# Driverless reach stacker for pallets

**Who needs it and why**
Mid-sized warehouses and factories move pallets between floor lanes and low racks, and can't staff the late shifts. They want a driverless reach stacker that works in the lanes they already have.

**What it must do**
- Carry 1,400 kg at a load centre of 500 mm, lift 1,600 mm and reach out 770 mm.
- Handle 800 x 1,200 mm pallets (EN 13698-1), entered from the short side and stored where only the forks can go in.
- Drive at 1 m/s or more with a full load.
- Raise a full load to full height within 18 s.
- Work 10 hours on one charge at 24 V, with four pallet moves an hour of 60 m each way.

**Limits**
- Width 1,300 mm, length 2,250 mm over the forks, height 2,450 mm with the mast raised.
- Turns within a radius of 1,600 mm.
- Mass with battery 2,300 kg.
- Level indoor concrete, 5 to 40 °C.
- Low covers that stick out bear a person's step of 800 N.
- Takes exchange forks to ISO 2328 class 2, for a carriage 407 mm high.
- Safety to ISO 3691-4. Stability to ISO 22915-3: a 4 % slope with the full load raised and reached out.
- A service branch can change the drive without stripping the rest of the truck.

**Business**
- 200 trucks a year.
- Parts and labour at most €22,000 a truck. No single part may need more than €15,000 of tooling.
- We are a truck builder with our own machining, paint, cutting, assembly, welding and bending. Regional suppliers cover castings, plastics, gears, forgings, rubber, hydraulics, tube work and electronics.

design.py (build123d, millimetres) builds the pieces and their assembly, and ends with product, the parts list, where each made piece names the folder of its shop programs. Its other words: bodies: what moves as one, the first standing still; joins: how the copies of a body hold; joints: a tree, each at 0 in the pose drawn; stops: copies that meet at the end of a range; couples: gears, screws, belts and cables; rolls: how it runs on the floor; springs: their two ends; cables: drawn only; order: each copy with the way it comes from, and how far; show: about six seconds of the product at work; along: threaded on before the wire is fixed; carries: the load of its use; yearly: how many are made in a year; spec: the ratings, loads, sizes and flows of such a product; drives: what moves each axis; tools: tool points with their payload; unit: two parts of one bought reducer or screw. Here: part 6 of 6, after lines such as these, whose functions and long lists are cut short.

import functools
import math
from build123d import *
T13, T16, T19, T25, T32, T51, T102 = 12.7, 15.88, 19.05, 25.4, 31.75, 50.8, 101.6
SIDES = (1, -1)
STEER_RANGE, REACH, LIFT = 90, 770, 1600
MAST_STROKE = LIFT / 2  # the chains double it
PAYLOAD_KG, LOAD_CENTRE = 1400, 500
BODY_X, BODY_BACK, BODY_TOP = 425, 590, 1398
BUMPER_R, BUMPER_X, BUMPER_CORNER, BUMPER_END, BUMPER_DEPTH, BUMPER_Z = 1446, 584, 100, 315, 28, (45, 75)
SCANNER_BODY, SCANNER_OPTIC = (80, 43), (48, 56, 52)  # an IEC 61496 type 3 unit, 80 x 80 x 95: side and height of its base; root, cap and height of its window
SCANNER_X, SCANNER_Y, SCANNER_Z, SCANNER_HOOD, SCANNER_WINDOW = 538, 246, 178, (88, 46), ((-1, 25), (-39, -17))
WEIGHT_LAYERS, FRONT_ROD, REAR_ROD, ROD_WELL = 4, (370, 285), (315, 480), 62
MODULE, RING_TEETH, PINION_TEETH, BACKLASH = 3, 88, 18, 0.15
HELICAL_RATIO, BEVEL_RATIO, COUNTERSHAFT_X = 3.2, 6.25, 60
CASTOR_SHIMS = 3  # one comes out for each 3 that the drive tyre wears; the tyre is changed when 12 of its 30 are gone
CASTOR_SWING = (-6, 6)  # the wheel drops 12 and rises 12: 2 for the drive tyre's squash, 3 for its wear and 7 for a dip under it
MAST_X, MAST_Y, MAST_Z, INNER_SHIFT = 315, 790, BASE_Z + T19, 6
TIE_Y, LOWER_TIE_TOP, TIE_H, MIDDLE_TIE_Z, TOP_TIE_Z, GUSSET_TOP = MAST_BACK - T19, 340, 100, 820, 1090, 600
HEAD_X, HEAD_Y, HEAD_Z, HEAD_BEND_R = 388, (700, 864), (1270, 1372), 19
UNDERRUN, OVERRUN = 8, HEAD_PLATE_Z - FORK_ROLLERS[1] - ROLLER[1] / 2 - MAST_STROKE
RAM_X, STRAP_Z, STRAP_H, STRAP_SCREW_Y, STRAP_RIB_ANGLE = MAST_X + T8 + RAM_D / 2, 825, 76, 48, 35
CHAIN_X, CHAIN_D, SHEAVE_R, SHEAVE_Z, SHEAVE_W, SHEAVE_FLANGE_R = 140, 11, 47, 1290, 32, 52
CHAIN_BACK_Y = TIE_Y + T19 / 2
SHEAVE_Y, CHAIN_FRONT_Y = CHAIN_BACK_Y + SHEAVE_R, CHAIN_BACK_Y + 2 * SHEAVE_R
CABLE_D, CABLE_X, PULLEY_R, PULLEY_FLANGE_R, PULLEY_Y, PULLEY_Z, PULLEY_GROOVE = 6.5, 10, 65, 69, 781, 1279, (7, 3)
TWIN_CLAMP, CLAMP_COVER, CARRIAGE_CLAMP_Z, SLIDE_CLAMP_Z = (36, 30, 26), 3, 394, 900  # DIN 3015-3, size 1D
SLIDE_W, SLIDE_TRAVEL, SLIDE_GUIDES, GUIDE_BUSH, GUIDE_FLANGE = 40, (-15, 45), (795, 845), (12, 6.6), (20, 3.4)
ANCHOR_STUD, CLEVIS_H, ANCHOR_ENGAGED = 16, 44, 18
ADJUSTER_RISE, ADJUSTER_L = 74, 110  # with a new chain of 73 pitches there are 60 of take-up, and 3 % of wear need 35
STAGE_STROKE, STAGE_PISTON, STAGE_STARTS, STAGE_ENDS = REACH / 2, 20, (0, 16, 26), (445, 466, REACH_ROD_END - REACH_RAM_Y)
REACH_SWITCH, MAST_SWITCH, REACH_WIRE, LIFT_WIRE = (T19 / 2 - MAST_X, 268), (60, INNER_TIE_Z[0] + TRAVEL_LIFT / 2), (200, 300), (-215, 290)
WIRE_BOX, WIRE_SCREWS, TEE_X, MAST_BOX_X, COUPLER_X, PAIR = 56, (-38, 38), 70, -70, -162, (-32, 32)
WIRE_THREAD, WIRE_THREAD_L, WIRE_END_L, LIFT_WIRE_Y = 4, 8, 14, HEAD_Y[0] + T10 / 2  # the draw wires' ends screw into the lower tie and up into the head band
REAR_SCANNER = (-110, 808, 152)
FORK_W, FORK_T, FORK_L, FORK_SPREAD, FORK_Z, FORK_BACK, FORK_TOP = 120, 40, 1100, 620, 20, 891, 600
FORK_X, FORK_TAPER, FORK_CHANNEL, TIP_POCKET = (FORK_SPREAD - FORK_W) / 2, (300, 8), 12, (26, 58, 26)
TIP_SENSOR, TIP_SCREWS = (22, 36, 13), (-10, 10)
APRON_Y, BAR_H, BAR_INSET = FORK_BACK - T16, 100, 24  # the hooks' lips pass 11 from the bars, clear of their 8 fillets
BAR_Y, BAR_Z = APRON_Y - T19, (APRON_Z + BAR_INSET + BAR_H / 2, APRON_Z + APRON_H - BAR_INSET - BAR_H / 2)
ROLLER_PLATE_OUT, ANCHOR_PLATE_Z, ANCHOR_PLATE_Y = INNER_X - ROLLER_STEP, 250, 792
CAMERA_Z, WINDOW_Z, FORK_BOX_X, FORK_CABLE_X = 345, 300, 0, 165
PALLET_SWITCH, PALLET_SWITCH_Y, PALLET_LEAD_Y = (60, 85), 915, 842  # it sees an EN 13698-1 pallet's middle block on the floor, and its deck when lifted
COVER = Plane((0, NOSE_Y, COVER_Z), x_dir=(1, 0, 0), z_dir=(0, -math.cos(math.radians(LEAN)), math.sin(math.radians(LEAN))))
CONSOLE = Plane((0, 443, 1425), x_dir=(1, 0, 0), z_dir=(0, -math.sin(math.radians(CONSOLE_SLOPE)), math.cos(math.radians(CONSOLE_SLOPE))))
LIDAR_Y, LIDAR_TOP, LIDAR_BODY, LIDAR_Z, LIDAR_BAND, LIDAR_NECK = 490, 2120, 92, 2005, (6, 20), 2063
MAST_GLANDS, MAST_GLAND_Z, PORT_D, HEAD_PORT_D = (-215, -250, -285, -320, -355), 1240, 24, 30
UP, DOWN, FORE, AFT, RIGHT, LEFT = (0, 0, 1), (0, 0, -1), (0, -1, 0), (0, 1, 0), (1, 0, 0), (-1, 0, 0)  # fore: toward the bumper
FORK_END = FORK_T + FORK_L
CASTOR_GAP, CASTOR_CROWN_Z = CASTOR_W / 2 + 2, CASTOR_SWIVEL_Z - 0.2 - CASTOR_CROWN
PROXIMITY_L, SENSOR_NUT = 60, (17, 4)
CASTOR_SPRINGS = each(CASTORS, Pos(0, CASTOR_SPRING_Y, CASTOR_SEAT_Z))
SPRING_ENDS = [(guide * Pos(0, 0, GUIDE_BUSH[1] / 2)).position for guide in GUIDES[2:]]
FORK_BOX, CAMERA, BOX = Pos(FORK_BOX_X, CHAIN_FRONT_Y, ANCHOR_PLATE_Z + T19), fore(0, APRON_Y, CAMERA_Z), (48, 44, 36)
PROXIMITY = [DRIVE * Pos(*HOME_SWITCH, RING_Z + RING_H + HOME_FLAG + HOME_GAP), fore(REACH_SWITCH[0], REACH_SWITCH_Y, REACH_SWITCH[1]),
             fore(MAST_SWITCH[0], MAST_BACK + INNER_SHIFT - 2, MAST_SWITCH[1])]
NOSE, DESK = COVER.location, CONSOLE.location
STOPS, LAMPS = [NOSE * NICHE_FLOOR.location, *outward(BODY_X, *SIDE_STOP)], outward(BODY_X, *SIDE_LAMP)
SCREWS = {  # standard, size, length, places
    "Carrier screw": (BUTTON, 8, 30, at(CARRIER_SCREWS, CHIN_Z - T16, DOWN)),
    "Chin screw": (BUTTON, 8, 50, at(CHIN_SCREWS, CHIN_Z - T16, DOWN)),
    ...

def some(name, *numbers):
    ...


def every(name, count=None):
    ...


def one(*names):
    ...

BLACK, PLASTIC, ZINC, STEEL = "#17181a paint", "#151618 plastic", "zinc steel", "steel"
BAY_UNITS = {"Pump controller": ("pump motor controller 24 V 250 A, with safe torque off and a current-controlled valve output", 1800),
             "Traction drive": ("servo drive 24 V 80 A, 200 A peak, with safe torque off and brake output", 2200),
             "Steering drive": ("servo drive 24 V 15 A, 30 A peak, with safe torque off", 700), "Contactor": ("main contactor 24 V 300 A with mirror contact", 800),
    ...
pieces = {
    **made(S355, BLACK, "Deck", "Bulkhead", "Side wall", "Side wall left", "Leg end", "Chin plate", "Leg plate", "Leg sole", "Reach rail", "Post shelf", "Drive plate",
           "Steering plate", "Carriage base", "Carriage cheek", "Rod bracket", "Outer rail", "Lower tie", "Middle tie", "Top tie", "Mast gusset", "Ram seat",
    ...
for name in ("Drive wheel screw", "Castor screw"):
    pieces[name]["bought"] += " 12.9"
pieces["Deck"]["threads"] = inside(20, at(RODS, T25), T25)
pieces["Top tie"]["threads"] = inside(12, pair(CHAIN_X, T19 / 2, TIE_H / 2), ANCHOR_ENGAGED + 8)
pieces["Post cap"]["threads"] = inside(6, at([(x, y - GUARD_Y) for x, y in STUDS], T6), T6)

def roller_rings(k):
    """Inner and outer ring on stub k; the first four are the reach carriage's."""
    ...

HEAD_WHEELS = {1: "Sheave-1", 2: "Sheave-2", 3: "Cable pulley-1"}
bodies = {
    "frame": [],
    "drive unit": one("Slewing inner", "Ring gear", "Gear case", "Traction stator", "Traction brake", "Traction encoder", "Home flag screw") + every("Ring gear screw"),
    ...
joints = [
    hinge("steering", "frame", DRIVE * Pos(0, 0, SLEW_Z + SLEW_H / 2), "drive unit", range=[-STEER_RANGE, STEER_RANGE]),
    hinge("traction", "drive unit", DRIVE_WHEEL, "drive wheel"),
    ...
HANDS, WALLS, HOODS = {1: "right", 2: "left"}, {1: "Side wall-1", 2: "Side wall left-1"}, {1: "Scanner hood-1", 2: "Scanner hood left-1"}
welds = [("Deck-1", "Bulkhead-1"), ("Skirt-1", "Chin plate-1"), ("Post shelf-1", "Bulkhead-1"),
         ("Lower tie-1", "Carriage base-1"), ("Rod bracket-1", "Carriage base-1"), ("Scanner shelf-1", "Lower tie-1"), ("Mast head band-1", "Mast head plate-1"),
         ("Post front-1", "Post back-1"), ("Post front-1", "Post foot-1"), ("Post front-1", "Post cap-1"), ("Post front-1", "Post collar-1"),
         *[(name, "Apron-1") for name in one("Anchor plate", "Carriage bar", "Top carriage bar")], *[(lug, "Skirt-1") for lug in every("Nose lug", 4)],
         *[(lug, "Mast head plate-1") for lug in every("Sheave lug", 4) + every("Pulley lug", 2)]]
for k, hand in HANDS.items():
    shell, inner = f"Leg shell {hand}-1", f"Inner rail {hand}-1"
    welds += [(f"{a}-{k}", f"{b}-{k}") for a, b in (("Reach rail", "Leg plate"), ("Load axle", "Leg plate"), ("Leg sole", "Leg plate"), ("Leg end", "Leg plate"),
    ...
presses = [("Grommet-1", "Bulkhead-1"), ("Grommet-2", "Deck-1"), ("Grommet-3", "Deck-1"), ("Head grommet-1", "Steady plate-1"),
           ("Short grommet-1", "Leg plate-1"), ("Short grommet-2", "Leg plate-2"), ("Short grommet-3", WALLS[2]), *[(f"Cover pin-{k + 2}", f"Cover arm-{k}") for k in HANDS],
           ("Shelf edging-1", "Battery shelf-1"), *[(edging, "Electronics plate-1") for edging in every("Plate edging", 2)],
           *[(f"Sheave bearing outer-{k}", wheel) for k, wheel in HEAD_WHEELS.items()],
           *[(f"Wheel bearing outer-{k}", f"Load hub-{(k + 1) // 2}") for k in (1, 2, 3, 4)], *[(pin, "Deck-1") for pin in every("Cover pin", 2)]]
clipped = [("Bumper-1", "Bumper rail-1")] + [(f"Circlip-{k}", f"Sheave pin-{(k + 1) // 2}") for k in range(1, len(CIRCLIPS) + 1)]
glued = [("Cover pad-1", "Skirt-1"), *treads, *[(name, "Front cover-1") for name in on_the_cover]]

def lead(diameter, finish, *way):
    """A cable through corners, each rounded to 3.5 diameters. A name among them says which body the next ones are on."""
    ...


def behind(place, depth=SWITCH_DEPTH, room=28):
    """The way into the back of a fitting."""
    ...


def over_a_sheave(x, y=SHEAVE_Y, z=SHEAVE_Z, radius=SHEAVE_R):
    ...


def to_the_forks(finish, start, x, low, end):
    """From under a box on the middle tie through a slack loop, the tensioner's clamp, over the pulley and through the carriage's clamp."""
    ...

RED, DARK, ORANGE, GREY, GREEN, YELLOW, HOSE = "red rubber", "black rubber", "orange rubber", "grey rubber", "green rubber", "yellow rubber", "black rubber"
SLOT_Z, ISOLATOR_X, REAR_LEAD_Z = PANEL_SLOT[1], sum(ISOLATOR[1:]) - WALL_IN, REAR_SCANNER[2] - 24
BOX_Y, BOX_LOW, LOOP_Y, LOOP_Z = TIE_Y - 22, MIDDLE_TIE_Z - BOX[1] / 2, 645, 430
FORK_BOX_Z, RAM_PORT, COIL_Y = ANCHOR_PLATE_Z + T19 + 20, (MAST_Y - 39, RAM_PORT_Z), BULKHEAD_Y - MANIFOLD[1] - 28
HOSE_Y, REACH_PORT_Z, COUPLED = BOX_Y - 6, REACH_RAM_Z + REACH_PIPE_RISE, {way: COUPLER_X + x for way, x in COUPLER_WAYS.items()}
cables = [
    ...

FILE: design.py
    *[lead(11, HOSE, "outer mast", (TEE_X + 12 * s, HOSE_Y, BOX_LOW), (TEE_X + 12 * s, HOSE_Y, GUSSET_TOP + 60), (s * RAM_X, HOSE_Y, GUSSET_TOP + 60),
           (s * RAM_X, HOSE_Y, RAM_PORT[1]), (s * RAM_X, *RAM_PORT)) for s in SIDES],

    *[lead(5, colour, "outer mast", (x, BOX_Y + 10, BOX_LOW), (x, BOX_Y + 10, GUSSET_TOP), *way) for colour, x, way in (
        (YELLOW, COUPLED["mast switch"], [(MAST_SWITCH[0], LOOP_Y + 6, MAST_SWITCH[1] + 65), *behind(PROXIMITY[2], -PROXIMITY_L, -26)]),
        (GREY, MAST_BOX_X - 10, [(LIFT_WIRE[0] + 14, BOX_Y - 12, LOWER_TIE_TOP + 50), (LIFT_WIRE[0] + 14, BOX_Y - 12, LIFT_WIRE[1] + WIRE_BOX / 2)]))],
    *[lead(6, colour, "outer mast", (COUPLED[way], BOX_Y + 10, BOX_LOW), (COUPLED[way], BOX_Y + 10, GUSSET_TOP), (x, BOX_Y - 4, LOWER_TIE_TOP), (x, BOX_Y - 4, REAR_LEAD_Z),
           (x, REAR_SCANNER[1] - SCANNER_BODY[0] / 2, REAR_LEAD_Z)) for colour, way, x in ((YELLOW, "scanner", REAR_SCANNER[0] + 4), (GREEN, "scanner data", REAR_SCANNER[0] - 4))],
    # to the fork carriage: the trunk and the camera's lead, both of high-flex cable with an aramid core, which bear the spring's 20 to 27 N each
    to_the_forks(DARK, MAST_BOX_X, -CABLE_X, BOX_LOW - 80, [((-CABLE_X, CHAIN_FRONT_Y + 8, ANCHOR_PLATE_Z + T19 + BOX[2]), DOWN)]),
    to_the_forks(GREEN, COUPLED["camera"], CABLE_X, BOX_LOW - 108, [((CABLE_X, BAR_Y - TWIN_CLAMP[2] / 2, CAMERA_Z - 25), DOWN), ((31, BAR_Y - 4, CAMERA_Z - 48), (2, 1, 0)),
                                                                    ((52, APRON_Y - 14, CAMERA_Z - 25), UP)]),
    # the tip sensors' leads are armoured where they run under the carriage, and lie in the forks' channels from the heel on
    *[lead(4, GREY, "fork carriage", (s * BOX[0] / 2, CHAIN_FRONT_Y + 14, FORK_BOX_Z), (s * 70, BAR_Y - 18, FORK_BOX_Z + 20), (s * FORK_CABLE_X, BAR_Y - 18, FORK_BOX_Z + 20),
           (s * FORK_CABLE_X, BAR_Y - 24, ANCHOR_PLATE_Z + T19), (s * FORK_CABLE_X, BAR_Y - 24, MAST_Z + 16), (s * FORK_CABLE_X, BAR_Y + 10, MAST_Z + 16),
           (s * FORK_X, BAR_Y + 10, FORK_Z + FORK_T / 2), (s * FORK_X, FORK_BACK + FORK_END - TIP_SENSOR[1] - 2, FORK_Z + FORK_T / 2)) for s in SIDES],
    lead(4, GREY, "fork carriage", (BOX[0] / 2, CHAIN_FRONT_Y - 10, FORK_BOX_Z), (PALLET_SWITCH[0], CHAIN_FRONT_Y - 10, FORK_BOX_Z), (PALLET_SWITCH[0], PALLET_LEAD_Y, FORK_BOX_Z),
         (PALLET_SWITCH[0], PALLET_LEAD_Y, PALLET_SWITCH[1]), (PALLET_SWITCH[0], PALLET_SWITCH_Y - PROXIMITY_L, PALLET_SWITCH[1])),
    # two leaf chains BL544, each drawn as two round strands
    *[{"d": CHAIN_D, "finish": "blackened steel", "through": [["outer mast", (x, CHAIN_BACK_Y, TOP_TIE_Z + TIE_H / 2 + ANCHOR_STUD + CLEVIS_H), UP], *over_a_sheave(x),
                                                              ["fork carriage", (x, CHAIN_FRONT_Y, ANCHOR_PLATE_Z + T19 + ADJUSTER_RISE + CLEVIS_H), DOWN]]}
      for x in (s * CHAIN_X + half * CHAIN_D / 2 for s in SIDES for half in SIDES)],
    # the wires of the two encoders; at full height the lift's is 1738 long
    lead(1, STEEL, (REACH_WIRE[0], BODY_BACK + WIRE_BOX, REACH_WIRE[1]), "outer mast", (REACH_WIRE[0], TIE_Y - WIRE_END_L, REACH_WIRE[1])),
    lead(1, STEEL, "outer mast", (LIFT_WIRE[0], LIFT_WIRE_Y, LIFT_WIRE[1] + WIRE_BOX / 2), "inner mast", (LIFT_WIRE[0], LIFT_WIRE_Y, HEAD_Z[0] - WIRE_END_L)),
]


# ---------------------------------------------------------------- order of assembly
def put(names, way=None, travel=100):
    names = [names] if isinstance(names, str) else names
    return [{"put": names, **({"from": tuple(way), "travel": travel} if way else {})}]


def by_path(names, *path):
    return [{"put": names, "path": list(path)}]


def from_sides(name, travel=100, numbers=(1, 2), way=1):
    """Odd copies come from the right and even ones from the left; with way = -1 from the middle."""
    return [step for k in numbers for step in put(f"{name}-{k}", (way * (-1) ** (k + 1), 0, 0), travel)]


def screwed(name, *numbers):
    """One step for the screws that point the same way."""
    _, _, length, places = SCREWS[name]
    ways = {}
    for k in numbers or range(1, len(places) + 1):
        ways.setdefault(tuple(round(v, 4) + 0.0 for v in Plane(places[k - 1]).z_dir), []).append(f"{name}-{k}")
    return [step for way, names in ways.items() for step in put(names, way, length + 8)]


def group(name, steps, way=None, travel=100):
    return [{"group": name, "steps": steps}, *(put(f"@{name}", way, travel) if way else [])]


def rollers_on(first):
    numbers, side = range(first, first + 4), lambda k: ((-1) ** (k + 1), 0, 0)
    bearings = [step for k in numbers for step in put(roller_rings(k), side(k), 40)]
    inserts = [step for k in numbers for step in put([f"Side roller holder-{k}", f"Side roller-{k}"], side(k), 30)]
    return from_sides("Roller stub", 25, numbers) + bearings + from_sides("Roller shim", 20, numbers) + inserts + screwed("Holder screw", *range(2 * first - 1, 2 * first + 7))


def anchored(k):
    return group(f"anchor {k}", put(f"Chain anchor-{k}") + put(f"Anchor nut-{k}", DOWN, 35), UP, 30)


def adjusted(k):
    bolt = put(f"Chain adjuster-{k}") + put(f"Anchor nut-{k + 2}", DOWN, 45)
    return group(f"adjuster {k}", bolt, UP, 45) + put(f"Anchor nut-{k + 4}", DOWN, 25)


def corner_scanner(k):
    """It goes in under the hood's walls, and up."""
    return by_path([f"Scanner-{k}"], (0, 0, -SCANNER_HOOD[1]), (110 * (-1) ** (k + 1), 0, 0)) + screwed("Scanner screw", *range(4 * k - 3, 4 * k + 1))


def castor(k):
    shims = [step for n in range(CASTOR_SHIMS) for step in put(f"Castor shim-{CASTOR_SHIMS * (k - 1) + n + 1}", DOWN, 220)]
    return shims + put([f"Castor {part}-{k}" for part in ("plate", "fork", "arm", "spring", "wheel")], DOWN, 220)


def load_wheel(k):
    side, bearing = ((-1) ** (k + 1), 0, 0), lambda n: [f"Wheel bearing inner-{n}", f"Wheel bearing outer-{n}"]
    wheel = put(f"Load hub-{k}") + put(f"Load tyre-{k}", side) + put(bearing(2 * k - 1), side) + put(f"Wheel spacer-{k}", side) + put(bearing(2 * k), side)
    hood = put(f"Hood band-{k}") + put(f"Hood lug-{k}", DOWN, 220) + put(f"Hood cheek-{k}", side)
    return (group(f"wheel {k}", wheel, side) + put(f"Axle washer-{k}", side, 40) + screwed("Axle screw", k) + put(f"Hub cap-{k}", side, 40)
            + screwed("Hub cap screw", 3 * k - 2, 3 * k - 1, 3 * k) + group(f"hood {k}", hood, side, 120) + screwed("Hood screw", k, k + 2))


def sheave(k):
    steps = (put(HEAD_WHEELS[k]) + put([f"Sheave bearing inner-{k}", f"Sheave bearing outer-{k}"], RIGHT, 40) + from_sides("Sheave spacer", 20, (2 * k - 1, 2 * k))
             + from_sides("Pin shim", 10, (4 * k - 3, 4 * k - 2)))
    return (group(f"sheave {k}", steps, DOWN, 140) + put(f"Sheave pin-{k}", LEFT if k == 2 else RIGHT, 67) + from_sides("Pin shim", 10, (4 * k - 1, 4 * k))
            + from_sides("Circlip", 10, (2 * k - 1, 2 * k)))


def fork(k):
    steps = put(f"Fork-{k}") + put(f"Tip sensor-{k}", DOWN, 40) + screwed("Tip sensor screw", 2 * k - 1, 2 * k)
    return group(f"fork {k}", steps, ((-1) ** (k + 1), 0, 0), 200)


def strap(k):
    return group(f"strap {k}", put(f"Ram strap-{k}") + put(some("Strap rib", 2 * k - 1, 2 * k), ((-1) ** (k + 1), 0, 0), 70), ((-1) ** (k + 1), 0, 0))


def fitting(name, place, ring_nut, travel=55):
    way = Plane(place).z_dir
    return put(name, way, travel) + put(f"Ring nut-{ring_nut}", -way, 42)


NOSE_OUT, DESK_OUT = COVER.z_dir, CONSOLE.z_dir
chassis = (put("Deck-1") + put("Bulkhead-1", AFT) + from_sides("Leg plate") + from_sides("Reach rail", 60, way=-1) + from_sides("Load axle", 30) + from_sides("Leg sole")
           + put("Leg shell right-1", RIGHT) + put("Leg shell left-1", LEFT) + put(every("Leg end", 2), FORE) + put(every("Chin lug", 2), DOWN)
           + put(HOODS[1], RIGHT) + put(HOODS[2], LEFT) + put(WALLS[1], RIGHT) + put(WALLS[2], LEFT) + from_sides("Switch insert", 20, (1, 2, 3, 4))
           + from_sides("Plate tab", 60, (1, 2, 3, 4), -1) + from_sides("Cover arm", 60, way=-1) + from_sides("Console bracket", 80, way=-1) + put("Post shelf-1", FORE, 200))
nose = put("Chin plate-1") + put(every("Slot liner", 2), UP) + put("Skirt-1", FORE) + put(every("Nose lug", 4), AFT) + put("Cover pad-1", UP, 30)
bumper = (put("Bumper carrier-1") + put(every("Guard block", 2), UP) + put(every("Scanner guard", 2), UP) + put("Bumper rail-1", FORE, 320) + screwed("Bumper rail screw")
          + put("Bumper-1", FORE, 320))
tensioner = (put("Tensioner slide-1", FORE) + put("Tensioner spring-1", FORE) + put(every("Guide bush", 4), FORE, 20) + screwed("Guide screw") + put("Twin clamp-1", FORE)
             + screwed("Twin clamp screw", 1))
drive_unit = (put(one("Gear case", "Traction stator", "Traction rotor", "Traction brake", "Traction encoder", "Countershaft", "Output shaft"))
              + group("drive wheel", put("Drive hub-1") + put("Drive tyre-1", LEFT), LEFT, 170) + screwed("Drive wheel screw"))
steering = (put("Steering plate-1") + put(one("Steering motor", "Steering shaft"), UP, 80) + screwed("Steering motor screw") + put("Pinion-1", DOWN, 40)
            + put("Pinion washer-1", DOWN, 20) + screwed("Pinion screw") + put("Proximity switch-1", UP, 40) + put("Sensor nut-1", UP, 40))
drive = (put("Drive plate-1") + put(one("Slewing outer", "Slewing inner"), UP, 50) + screwed("Slewing screw") + group("drive unit", drive_unit, DOWN, 380)
         + put("Ring gear-1", UP, 320) + screwed("Ring gear screw") + screwed("Home flag screw") + put(every("Pillar", 2), UP) + group("steering", steering, UP, 300)
         + screwed("Pillar screw"))
fork_carriage = (put("Apron-1") + put(one("Carriage bar", "Top carriage bar"), FORE) + put("Anchor plate-1", FORE) + put(every("Roller plate", 2), FORE, 120) + rollers_on(9)
                 + put("Pallet sensor-1", FORE, 120) + put("Sensor nut-4", FORE, 48) + put("Pallet camera-1", FORE) + screwed("Carriage fitting screw", 3, 4)
                 + put("Junction box-2", FORE) + screwed("Carriage fitting screw", 1, 2) + put("Twin clamp-2", FORE) + screwed("Twin clamp screw", 2) + adjusted(1) + adjusted(2))
inner_mast = (put("Mast head plate-1") + put(every("Sheave lug", 4) + every("Pulley lug", 2), DOWN) + put(one("Inner rail right", "Inner rail left"), DOWN)
              + put("Inner tie-1", FORE) + put("Mast head band-1", FORE, 200) + rollers_on(5) + sheave(3) + sheave(1) + sheave(2)
              + group("fork carriage", fork_carriage, DOWN, 540) + put(some("Buffer", 5, 6), DOWN, 50)
              + [step for k, s in zip((5, 6), SIDES) for step in by_path([f"Buffer screw-{k}"], (-39 * s, 0, 0), (0, 0, -60))])
mast = (put("Carriage base-1") + put("Rod bracket-1", UP) + put(every("Outer rail", 2), UP) + put(one("Lower tie", "Middle tie", "Top tie"), FORE, 120)
        + from_sides("Carriage cheek") + put(every("Mast gusset", 2), FORE, 130)
        + from_sides("Ram seat") + from_sides("Ram pad") + put("Scanner shelf-1", UP, 220) + rollers_on(1) + put("Scanner-3", AFT) + screwed("Rear scanner screw")
        + put(["Draw-wire encoder-2", "Hose tee-1", "Junction box-1", "Coupler block-1"], FORE, 120) + screwed("Mast fitting screw") + put("Proximity switch-3", FORE, 60)
        + put("Sensor nut-3", FORE, 40) + tensioner + anchored(1) + anchored(2)
        + [step for k in HANDS for step in put([f"Lift barrel-{k}", f"Lift rod-{k}"], UP, 1150)] + strap(1) + strap(2) + screwed("Strap screw")
        + group("inner mast", inner_mast, UP, 1350) + screwed("Lift rod screw") + put("Wire end-2", DOWN, 20)
        + fork(1) + fork(2) + screwed("Fork lock screw") + screwed("Fork stop screw"))
electronics = (put("Electronics plate-1") + put(every("Plate edging", 2), AFT, 20) + put([*one(*BAY_UNITS), "Contactor-2"], FORE) + screwed("Unit screw")
               + put(every("Board standoff", 4), FORE, 20) + put("Valve board-1", FORE) + screwed("Valve board screw"))
power_pack = put(one("Manifold", "Valve coils", "Oil tank", "Pump motor")) + put([*some("Hose coupling", 2, 3), "Pressure sensor-1"], LEFT, 20)
lidar = put(one("Lidar base", "Lidar status ring", "Lidar window", "Lidar cap")) + put("Lidar plate-1", DOWN, 30) + screwed("Lidar screw")
post_weld = put("Post foot-1") + put("Post front-1", UP) + put("Post back-1", AFT) + put("Post collar-1", FORE, 120) + put("Post cap-1", UP)
lid = put("Top lid-1") + put(every("Lid antenna", 2), UP, 30) + put(every("Lid antenna nut", 2), DOWN, 20)
head = (put(["Spotlight-1", *every("Spotlight lens", 2)], FORE) + screwed("Spotlight screw") + screwed("Levelling stud") + put(every("Level spacer", 3), UP)
        + put("Steady plate-1", UP) + put("Head grommet-1", UP, 60)
        + put(some("Level nut", 1, 2, 3), UP, 60) + put(some("Level nut", 4, 5, 6), UP, 40) + group("lidar", lidar, UP, 60) + put(some("Level nut", 7, 8, 9), UP, 80)
        + put("Head guard-1", UP, 220) + screwed("Guard screw") + put(every("Guard nut", 4), UP, 12))
cover = (put("Front cover-1") + put("Corner panel right-1", (NOSE_OUT + Vector(RIGHT)).normalized(), 180) + put("Corner panel left-1", (NOSE_OUT + Vector(LEFT)).normalized(), 180)
         + put("Badge-1", NOSE_OUT, 40) + put(one("Strip lens", "Dot lens"), -NOSE_OUT, 160) + put(every("Board batten", 2) + every("Cover lug", 4), -NOSE_OUT, 160)
         + put("Light board-1", -NOSE_OUT, 160) + screwed("Light board screw") + put("Stop collar-1", Plane(STOPS[0]).z_dir, 40) + fitting("Stop button-1", STOPS[0], 1))
console = (put("Console-1") + put(one("Screen", "Screen glass"), DESK_OUT, 60) + screwed("Screen screw")
           + [step for k, name in enumerate(every("Push button", 3) + ["Key switch-1"]) for step in fitting(name, DESK, 6 + k)])
order = (
    chassis + put([*every("Cover pin", 4), *some("Grommet", 2, 3)], UP, 30) + put(["Grommet-1", *every("Cable gland", len(MAST_GLANDS))], AFT, 35)
    + from_sides("Short grommet", 20, way=-1) + put("Short grommet-3", RIGHT, 20)
    + put(one("Hatch", "Antenna"), RIGHT) + screwed("Hatch screw") + put("Antenna nut-1", LEFT, 20) + load_wheel(1) + load_wheel(2)
    + by_path(["Isolator-1"], (120, 0, 0), (0, 0, 200)) + screwed("Isolator screw")
    + from_sides("Buffer", 40, (1, 2), -1) + screwed("Buffer screw", 1, 2)
    + castor(1) + castor(2) + screwed("Castor screw")
    + put(one("Reach barrel", "Reach sleeve", "Reach rod"), AFT, 200) + screwed("Reach flange screw")
    + put("Proximity switch-2", AFT, 70) + put("Sensor nut-2", AFT, 40) + put("Draw-wire encoder-1", AFT) + screwed("Reach encoder screw")
    + by_path(every("Base weight", 2), (0, 0, 32), (0, -480, 0))
    + [step for k in range(1, WEIGHT_LAYERS) for step in by_path(some("Counterweight", 2 * k - 1, 2 * k), (0, 0, 2), (0, -480, 0))]
    + put("Battery shelf-1", FORE, 480) + put("Shelf edging-1", UP, 60) + screwed("Weight rod") + screwed("Rear weight rod")
    + put(every("Weight washer", 4), UP, 60) + put(every("Weight nut", 4), UP, 60)
    + group("drive", drive) + by_path(["@drive"], (0, 0, 2), (0, -500, 0)) + by_path(every("Drive plate screw"), (0, 0, 130), (0, -420, 0))
    + group("nose", nose, FORE, 200) + screwed("Nose screw")
    + by_path(["Battery tray-1"], (60, 0, 0), (0, 0, 30), (0, -480, 0)) + put(every("Battery runner", 2), LEFT, 470) + screwed("Tray screw")
    + group("power pack", power_pack) + by_path(["@power pack"], (-60, 0, 0), (0, -480, 0)) + screwed("Power pack screw") + put("Hose coupling-1", AFT, 45)
    + from_sides("Stop collar", 30, (2, 3), -1) + fitting("Stop button-2", STOPS[1], 2) + fitting("Stop button-3", STOPS[2], 3) + fitting("Side lamp-1", LAMPS[0], 4)
    + fitting("Side lamp-2", LAMPS[1], 5)
    + group("electronics", electronics, FORE, 250) + screwed("Electronics plate screw")
    + group("post", post_weld, UP, 150) + screwed("Post screw") + group("lid", lid) + by_path(["@lid"], (0, 0, 16), (0, 200, 0)) + screwed("Lid screw") + head
    + put(every("Rail cover", 2), UP) + screwed("Rail cover screw")
    + group("mast", mast, AFT, 1300) + put("Rod bush-1", AFT, 90) + screwed("Reach rod screw") + by_path(["Wire end-1"], (0, -30, 0), (0, 0, 1200))
    + from_sides("Buffer", 40, (3, 4), -1) + from_sides("Buffer screw", 80, (3, 4), -1)
    + corner_scanner(1) + corner_scanner(2)
    + group("bumper", bumper) + by_path(["@bumper"], (0, 0, -7), (0, -320, 0)) + screwed("Carrier screw") + screwed("Chin screw")
    + put("Side plate right-1", RIGHT) + put("Side plate left-1", LEFT) + screwed("Side plate screw") + put("Charging block-1", LEFT) + screwed("Charging block screw")
    + put(every("Antenna clip", 2), RIGHT, 60) + screwed("Clip screw")
    + group("cover", cover) + by_path(["@cover"], tuple(COVER.y_dir * 20), tuple(NOSE_OUT * 250))
    + put(every("Console spacer", 2) + every("Flange washer", 2), DESK_OUT, 30) + group("console", console, DESK_OUT, 120) + screwed("Console screw")
    + put("Battery-1", LEFT, 470) + put("Battery keeper-1", LEFT, 40) + screwed("Battery screw") + put("Battery door-1", LEFT, 40) + screwed("Door screw"))

LOAD_POINT = (0, FORK_BACK + FORK_T + LOAD_CENTRE, FORK_Z + FORK_T)
product = {
    "name": "Driverless reach stacker",
    "yearly": 200,
    "pieces": pieces,
    "bodies": bodies,
    "joins": [[*two, kind] for kind, twos in (("weld", welds), ("press", presses), ("glue", glued), ("snap", clipped)) for two in twos],
    "joints": joints,
    "stops": [{"joint": "reach", "at": 0, "between": ["Reach roller-1", "Buffer-1"]}, {"joint": "reach", "at": REACH, "between": ["Reach roller-3", "Buffer-3"]},
              {"joint": "lift", "at": 0, "between": ["Lift rod-1", "Lift barrel-1"]}, {"joint": "lift", "at": MAST_STROKE, "between": ["Lift rod-1", "Lift barrel-1"]},
              {"joint": "forks", "at": -UNDERRUN, "between": ["Roller-5", "Buffer-5"]},
              {"joint": "forks", "at": LIFT - MAST_STROKE + OVERRUN, "between": ["Roller-7", "Mast head plate-1"]},
              *[{"joint": "tensioner", "at": end, "between": ["Tensioner slide-1", guide]} for end, guide in zip(SLIDE_TRAVEL, some("Guide bush", 2, 1))],
              *[{"joint": f"castor arm {k}", "at": end, "between": [f"Castor arm-{k}", f"Castor fork-{k}"]} for k in HANDS for end in CASTOR_SWING]],
    "springs": [{"copy": f"Castor spring-{k}", "from": [f"castor arm {k}", tuple(p.position)], "to": [f"castor {k}", (p.position.X, p.position.Y, CASTOR_CROWN_Z)]}
                for k, p in enumerate(CASTOR_SPRINGS, 1)]
    + [{"copy": "Tensioner spring-1", "from": ["outer mast", tuple(SPRING_ENDS[0])], "to": ["tensioner", tuple(SPRING_ENDS[1])]}],
    "couples": [{"follows": "pinion", "drive": "steering", "ratio": -RING_TEETH / PINION_TEETH, "between": ["Pinion-1", "Ring gear-1"]},
                {"follows": "countershaft", "drive": "traction", "ratio": BEVEL_RATIO, "between": ["Countershaft-1", "Output shaft-1"], "unit": True},
                {"follows": "rotor", "drive": "countershaft", "ratio": -HELICAL_RATIO, "between": ["Traction rotor-1", "Countershaft-1"], "unit": True},
                {"follows": "forks", "drive": "lift", "ratio": 1, "cable": True},
                {"follows": "reach sleeve", "drive": "reach", "ratio": STAGE_STROKE / REACH, "between": ["Reach sleeve-1", "Reach rod-1"]}],  # coupled by the oil between them
    # traction: 6 N m x 20 x 0.95 up to 1.2 m/s, and 1.5 m/s empty; steering: 0.52 N m x 64 x 88 / 18 x 0.85 at 3000 rpm
    # lift: two 40 bores at 14 MPa, relief at 16; the pump gives 8.7 l/min laden and 13 empty, and the forks rise at twice the speed
    # reach: in, 327 mm2 at the same pressures; out, with the returning oil fed back in, 1087 mm2 at the port relief's 4.8 MPa, on 11.5 l/min
    # the cylinders have no brakes: their shut valves hold them
    "drives": [{"joint": "traction", "by": ["Traction stator-1", "Traction rotor-1"], "rated": 114, "peak": 300, "speed": 747, "brake": True},
               {"joint": "steering", "by": ["Steering motor-1", "Steering shaft-1"], "rated": 138, "peak": 300, "speed": 57},
               {"joint": "reach", "by": ["Reach barrel-1", "Reach rod-1"], "rated": 4500, "peak": 5200, "speed": 176, "brake": True},
               {"joint": "lift", "by": ["Lift barrel-1", "Lift rod-1"], "rated": 35000, "peak": 40000, "speed": 85, "brake": True}],
    "tools": [{"on": "Fork-1", "at": LOAD_POINT, "payload_kg": PAYLOAD_KG}],
    "rolls": {"along": [0, 1, 0], "driven_by": "traction",
              "wheels": [["traction", "Drive tyre-1"], *[[f"load wheel {k}", f"Load tyre-{k}"] for k in HANDS], *[[f"castor wheel {k}", f"Castor wheel-{k}"] for k in HANDS]]},
    "carries": [{"on": every("Fork", 2), "newtons": round(PAYLOAD_KG * 9.81)}],
    "cables": cables,
    "order": order,
    "show": [{"move": {"traction": -250}, "seconds": 1}, {"move": {"reach": REACH}, "seconds": 1.2}, {"move": {"lift": MAST_STROKE}, "seconds": 1.5},
             {"move": {"reach": 0}, "seconds": 1}, {"move": {"lift": 120, "traction": 0}, "seconds": 1.2}, {"move": {"steering": STEER_RANGE}, "seconds": 0.7},
             {"move": {"steering": 0, "lift": 0}, "seconds": 0.7}],
    "spec": {"size": [2 * BUMPER_X, None, LIDAR_TOP], "grams": 2040000, "volts": 24, "run_hours": 10,
             "loads": [{"on": hood, "newtons": 800, "way": DOWN, "at": (s * (SCANNER_X + 30), SCANNER_Y, SCANNER_Z)} for s, hood in zip(SIDES, HOODS.values())]},  # a step
}
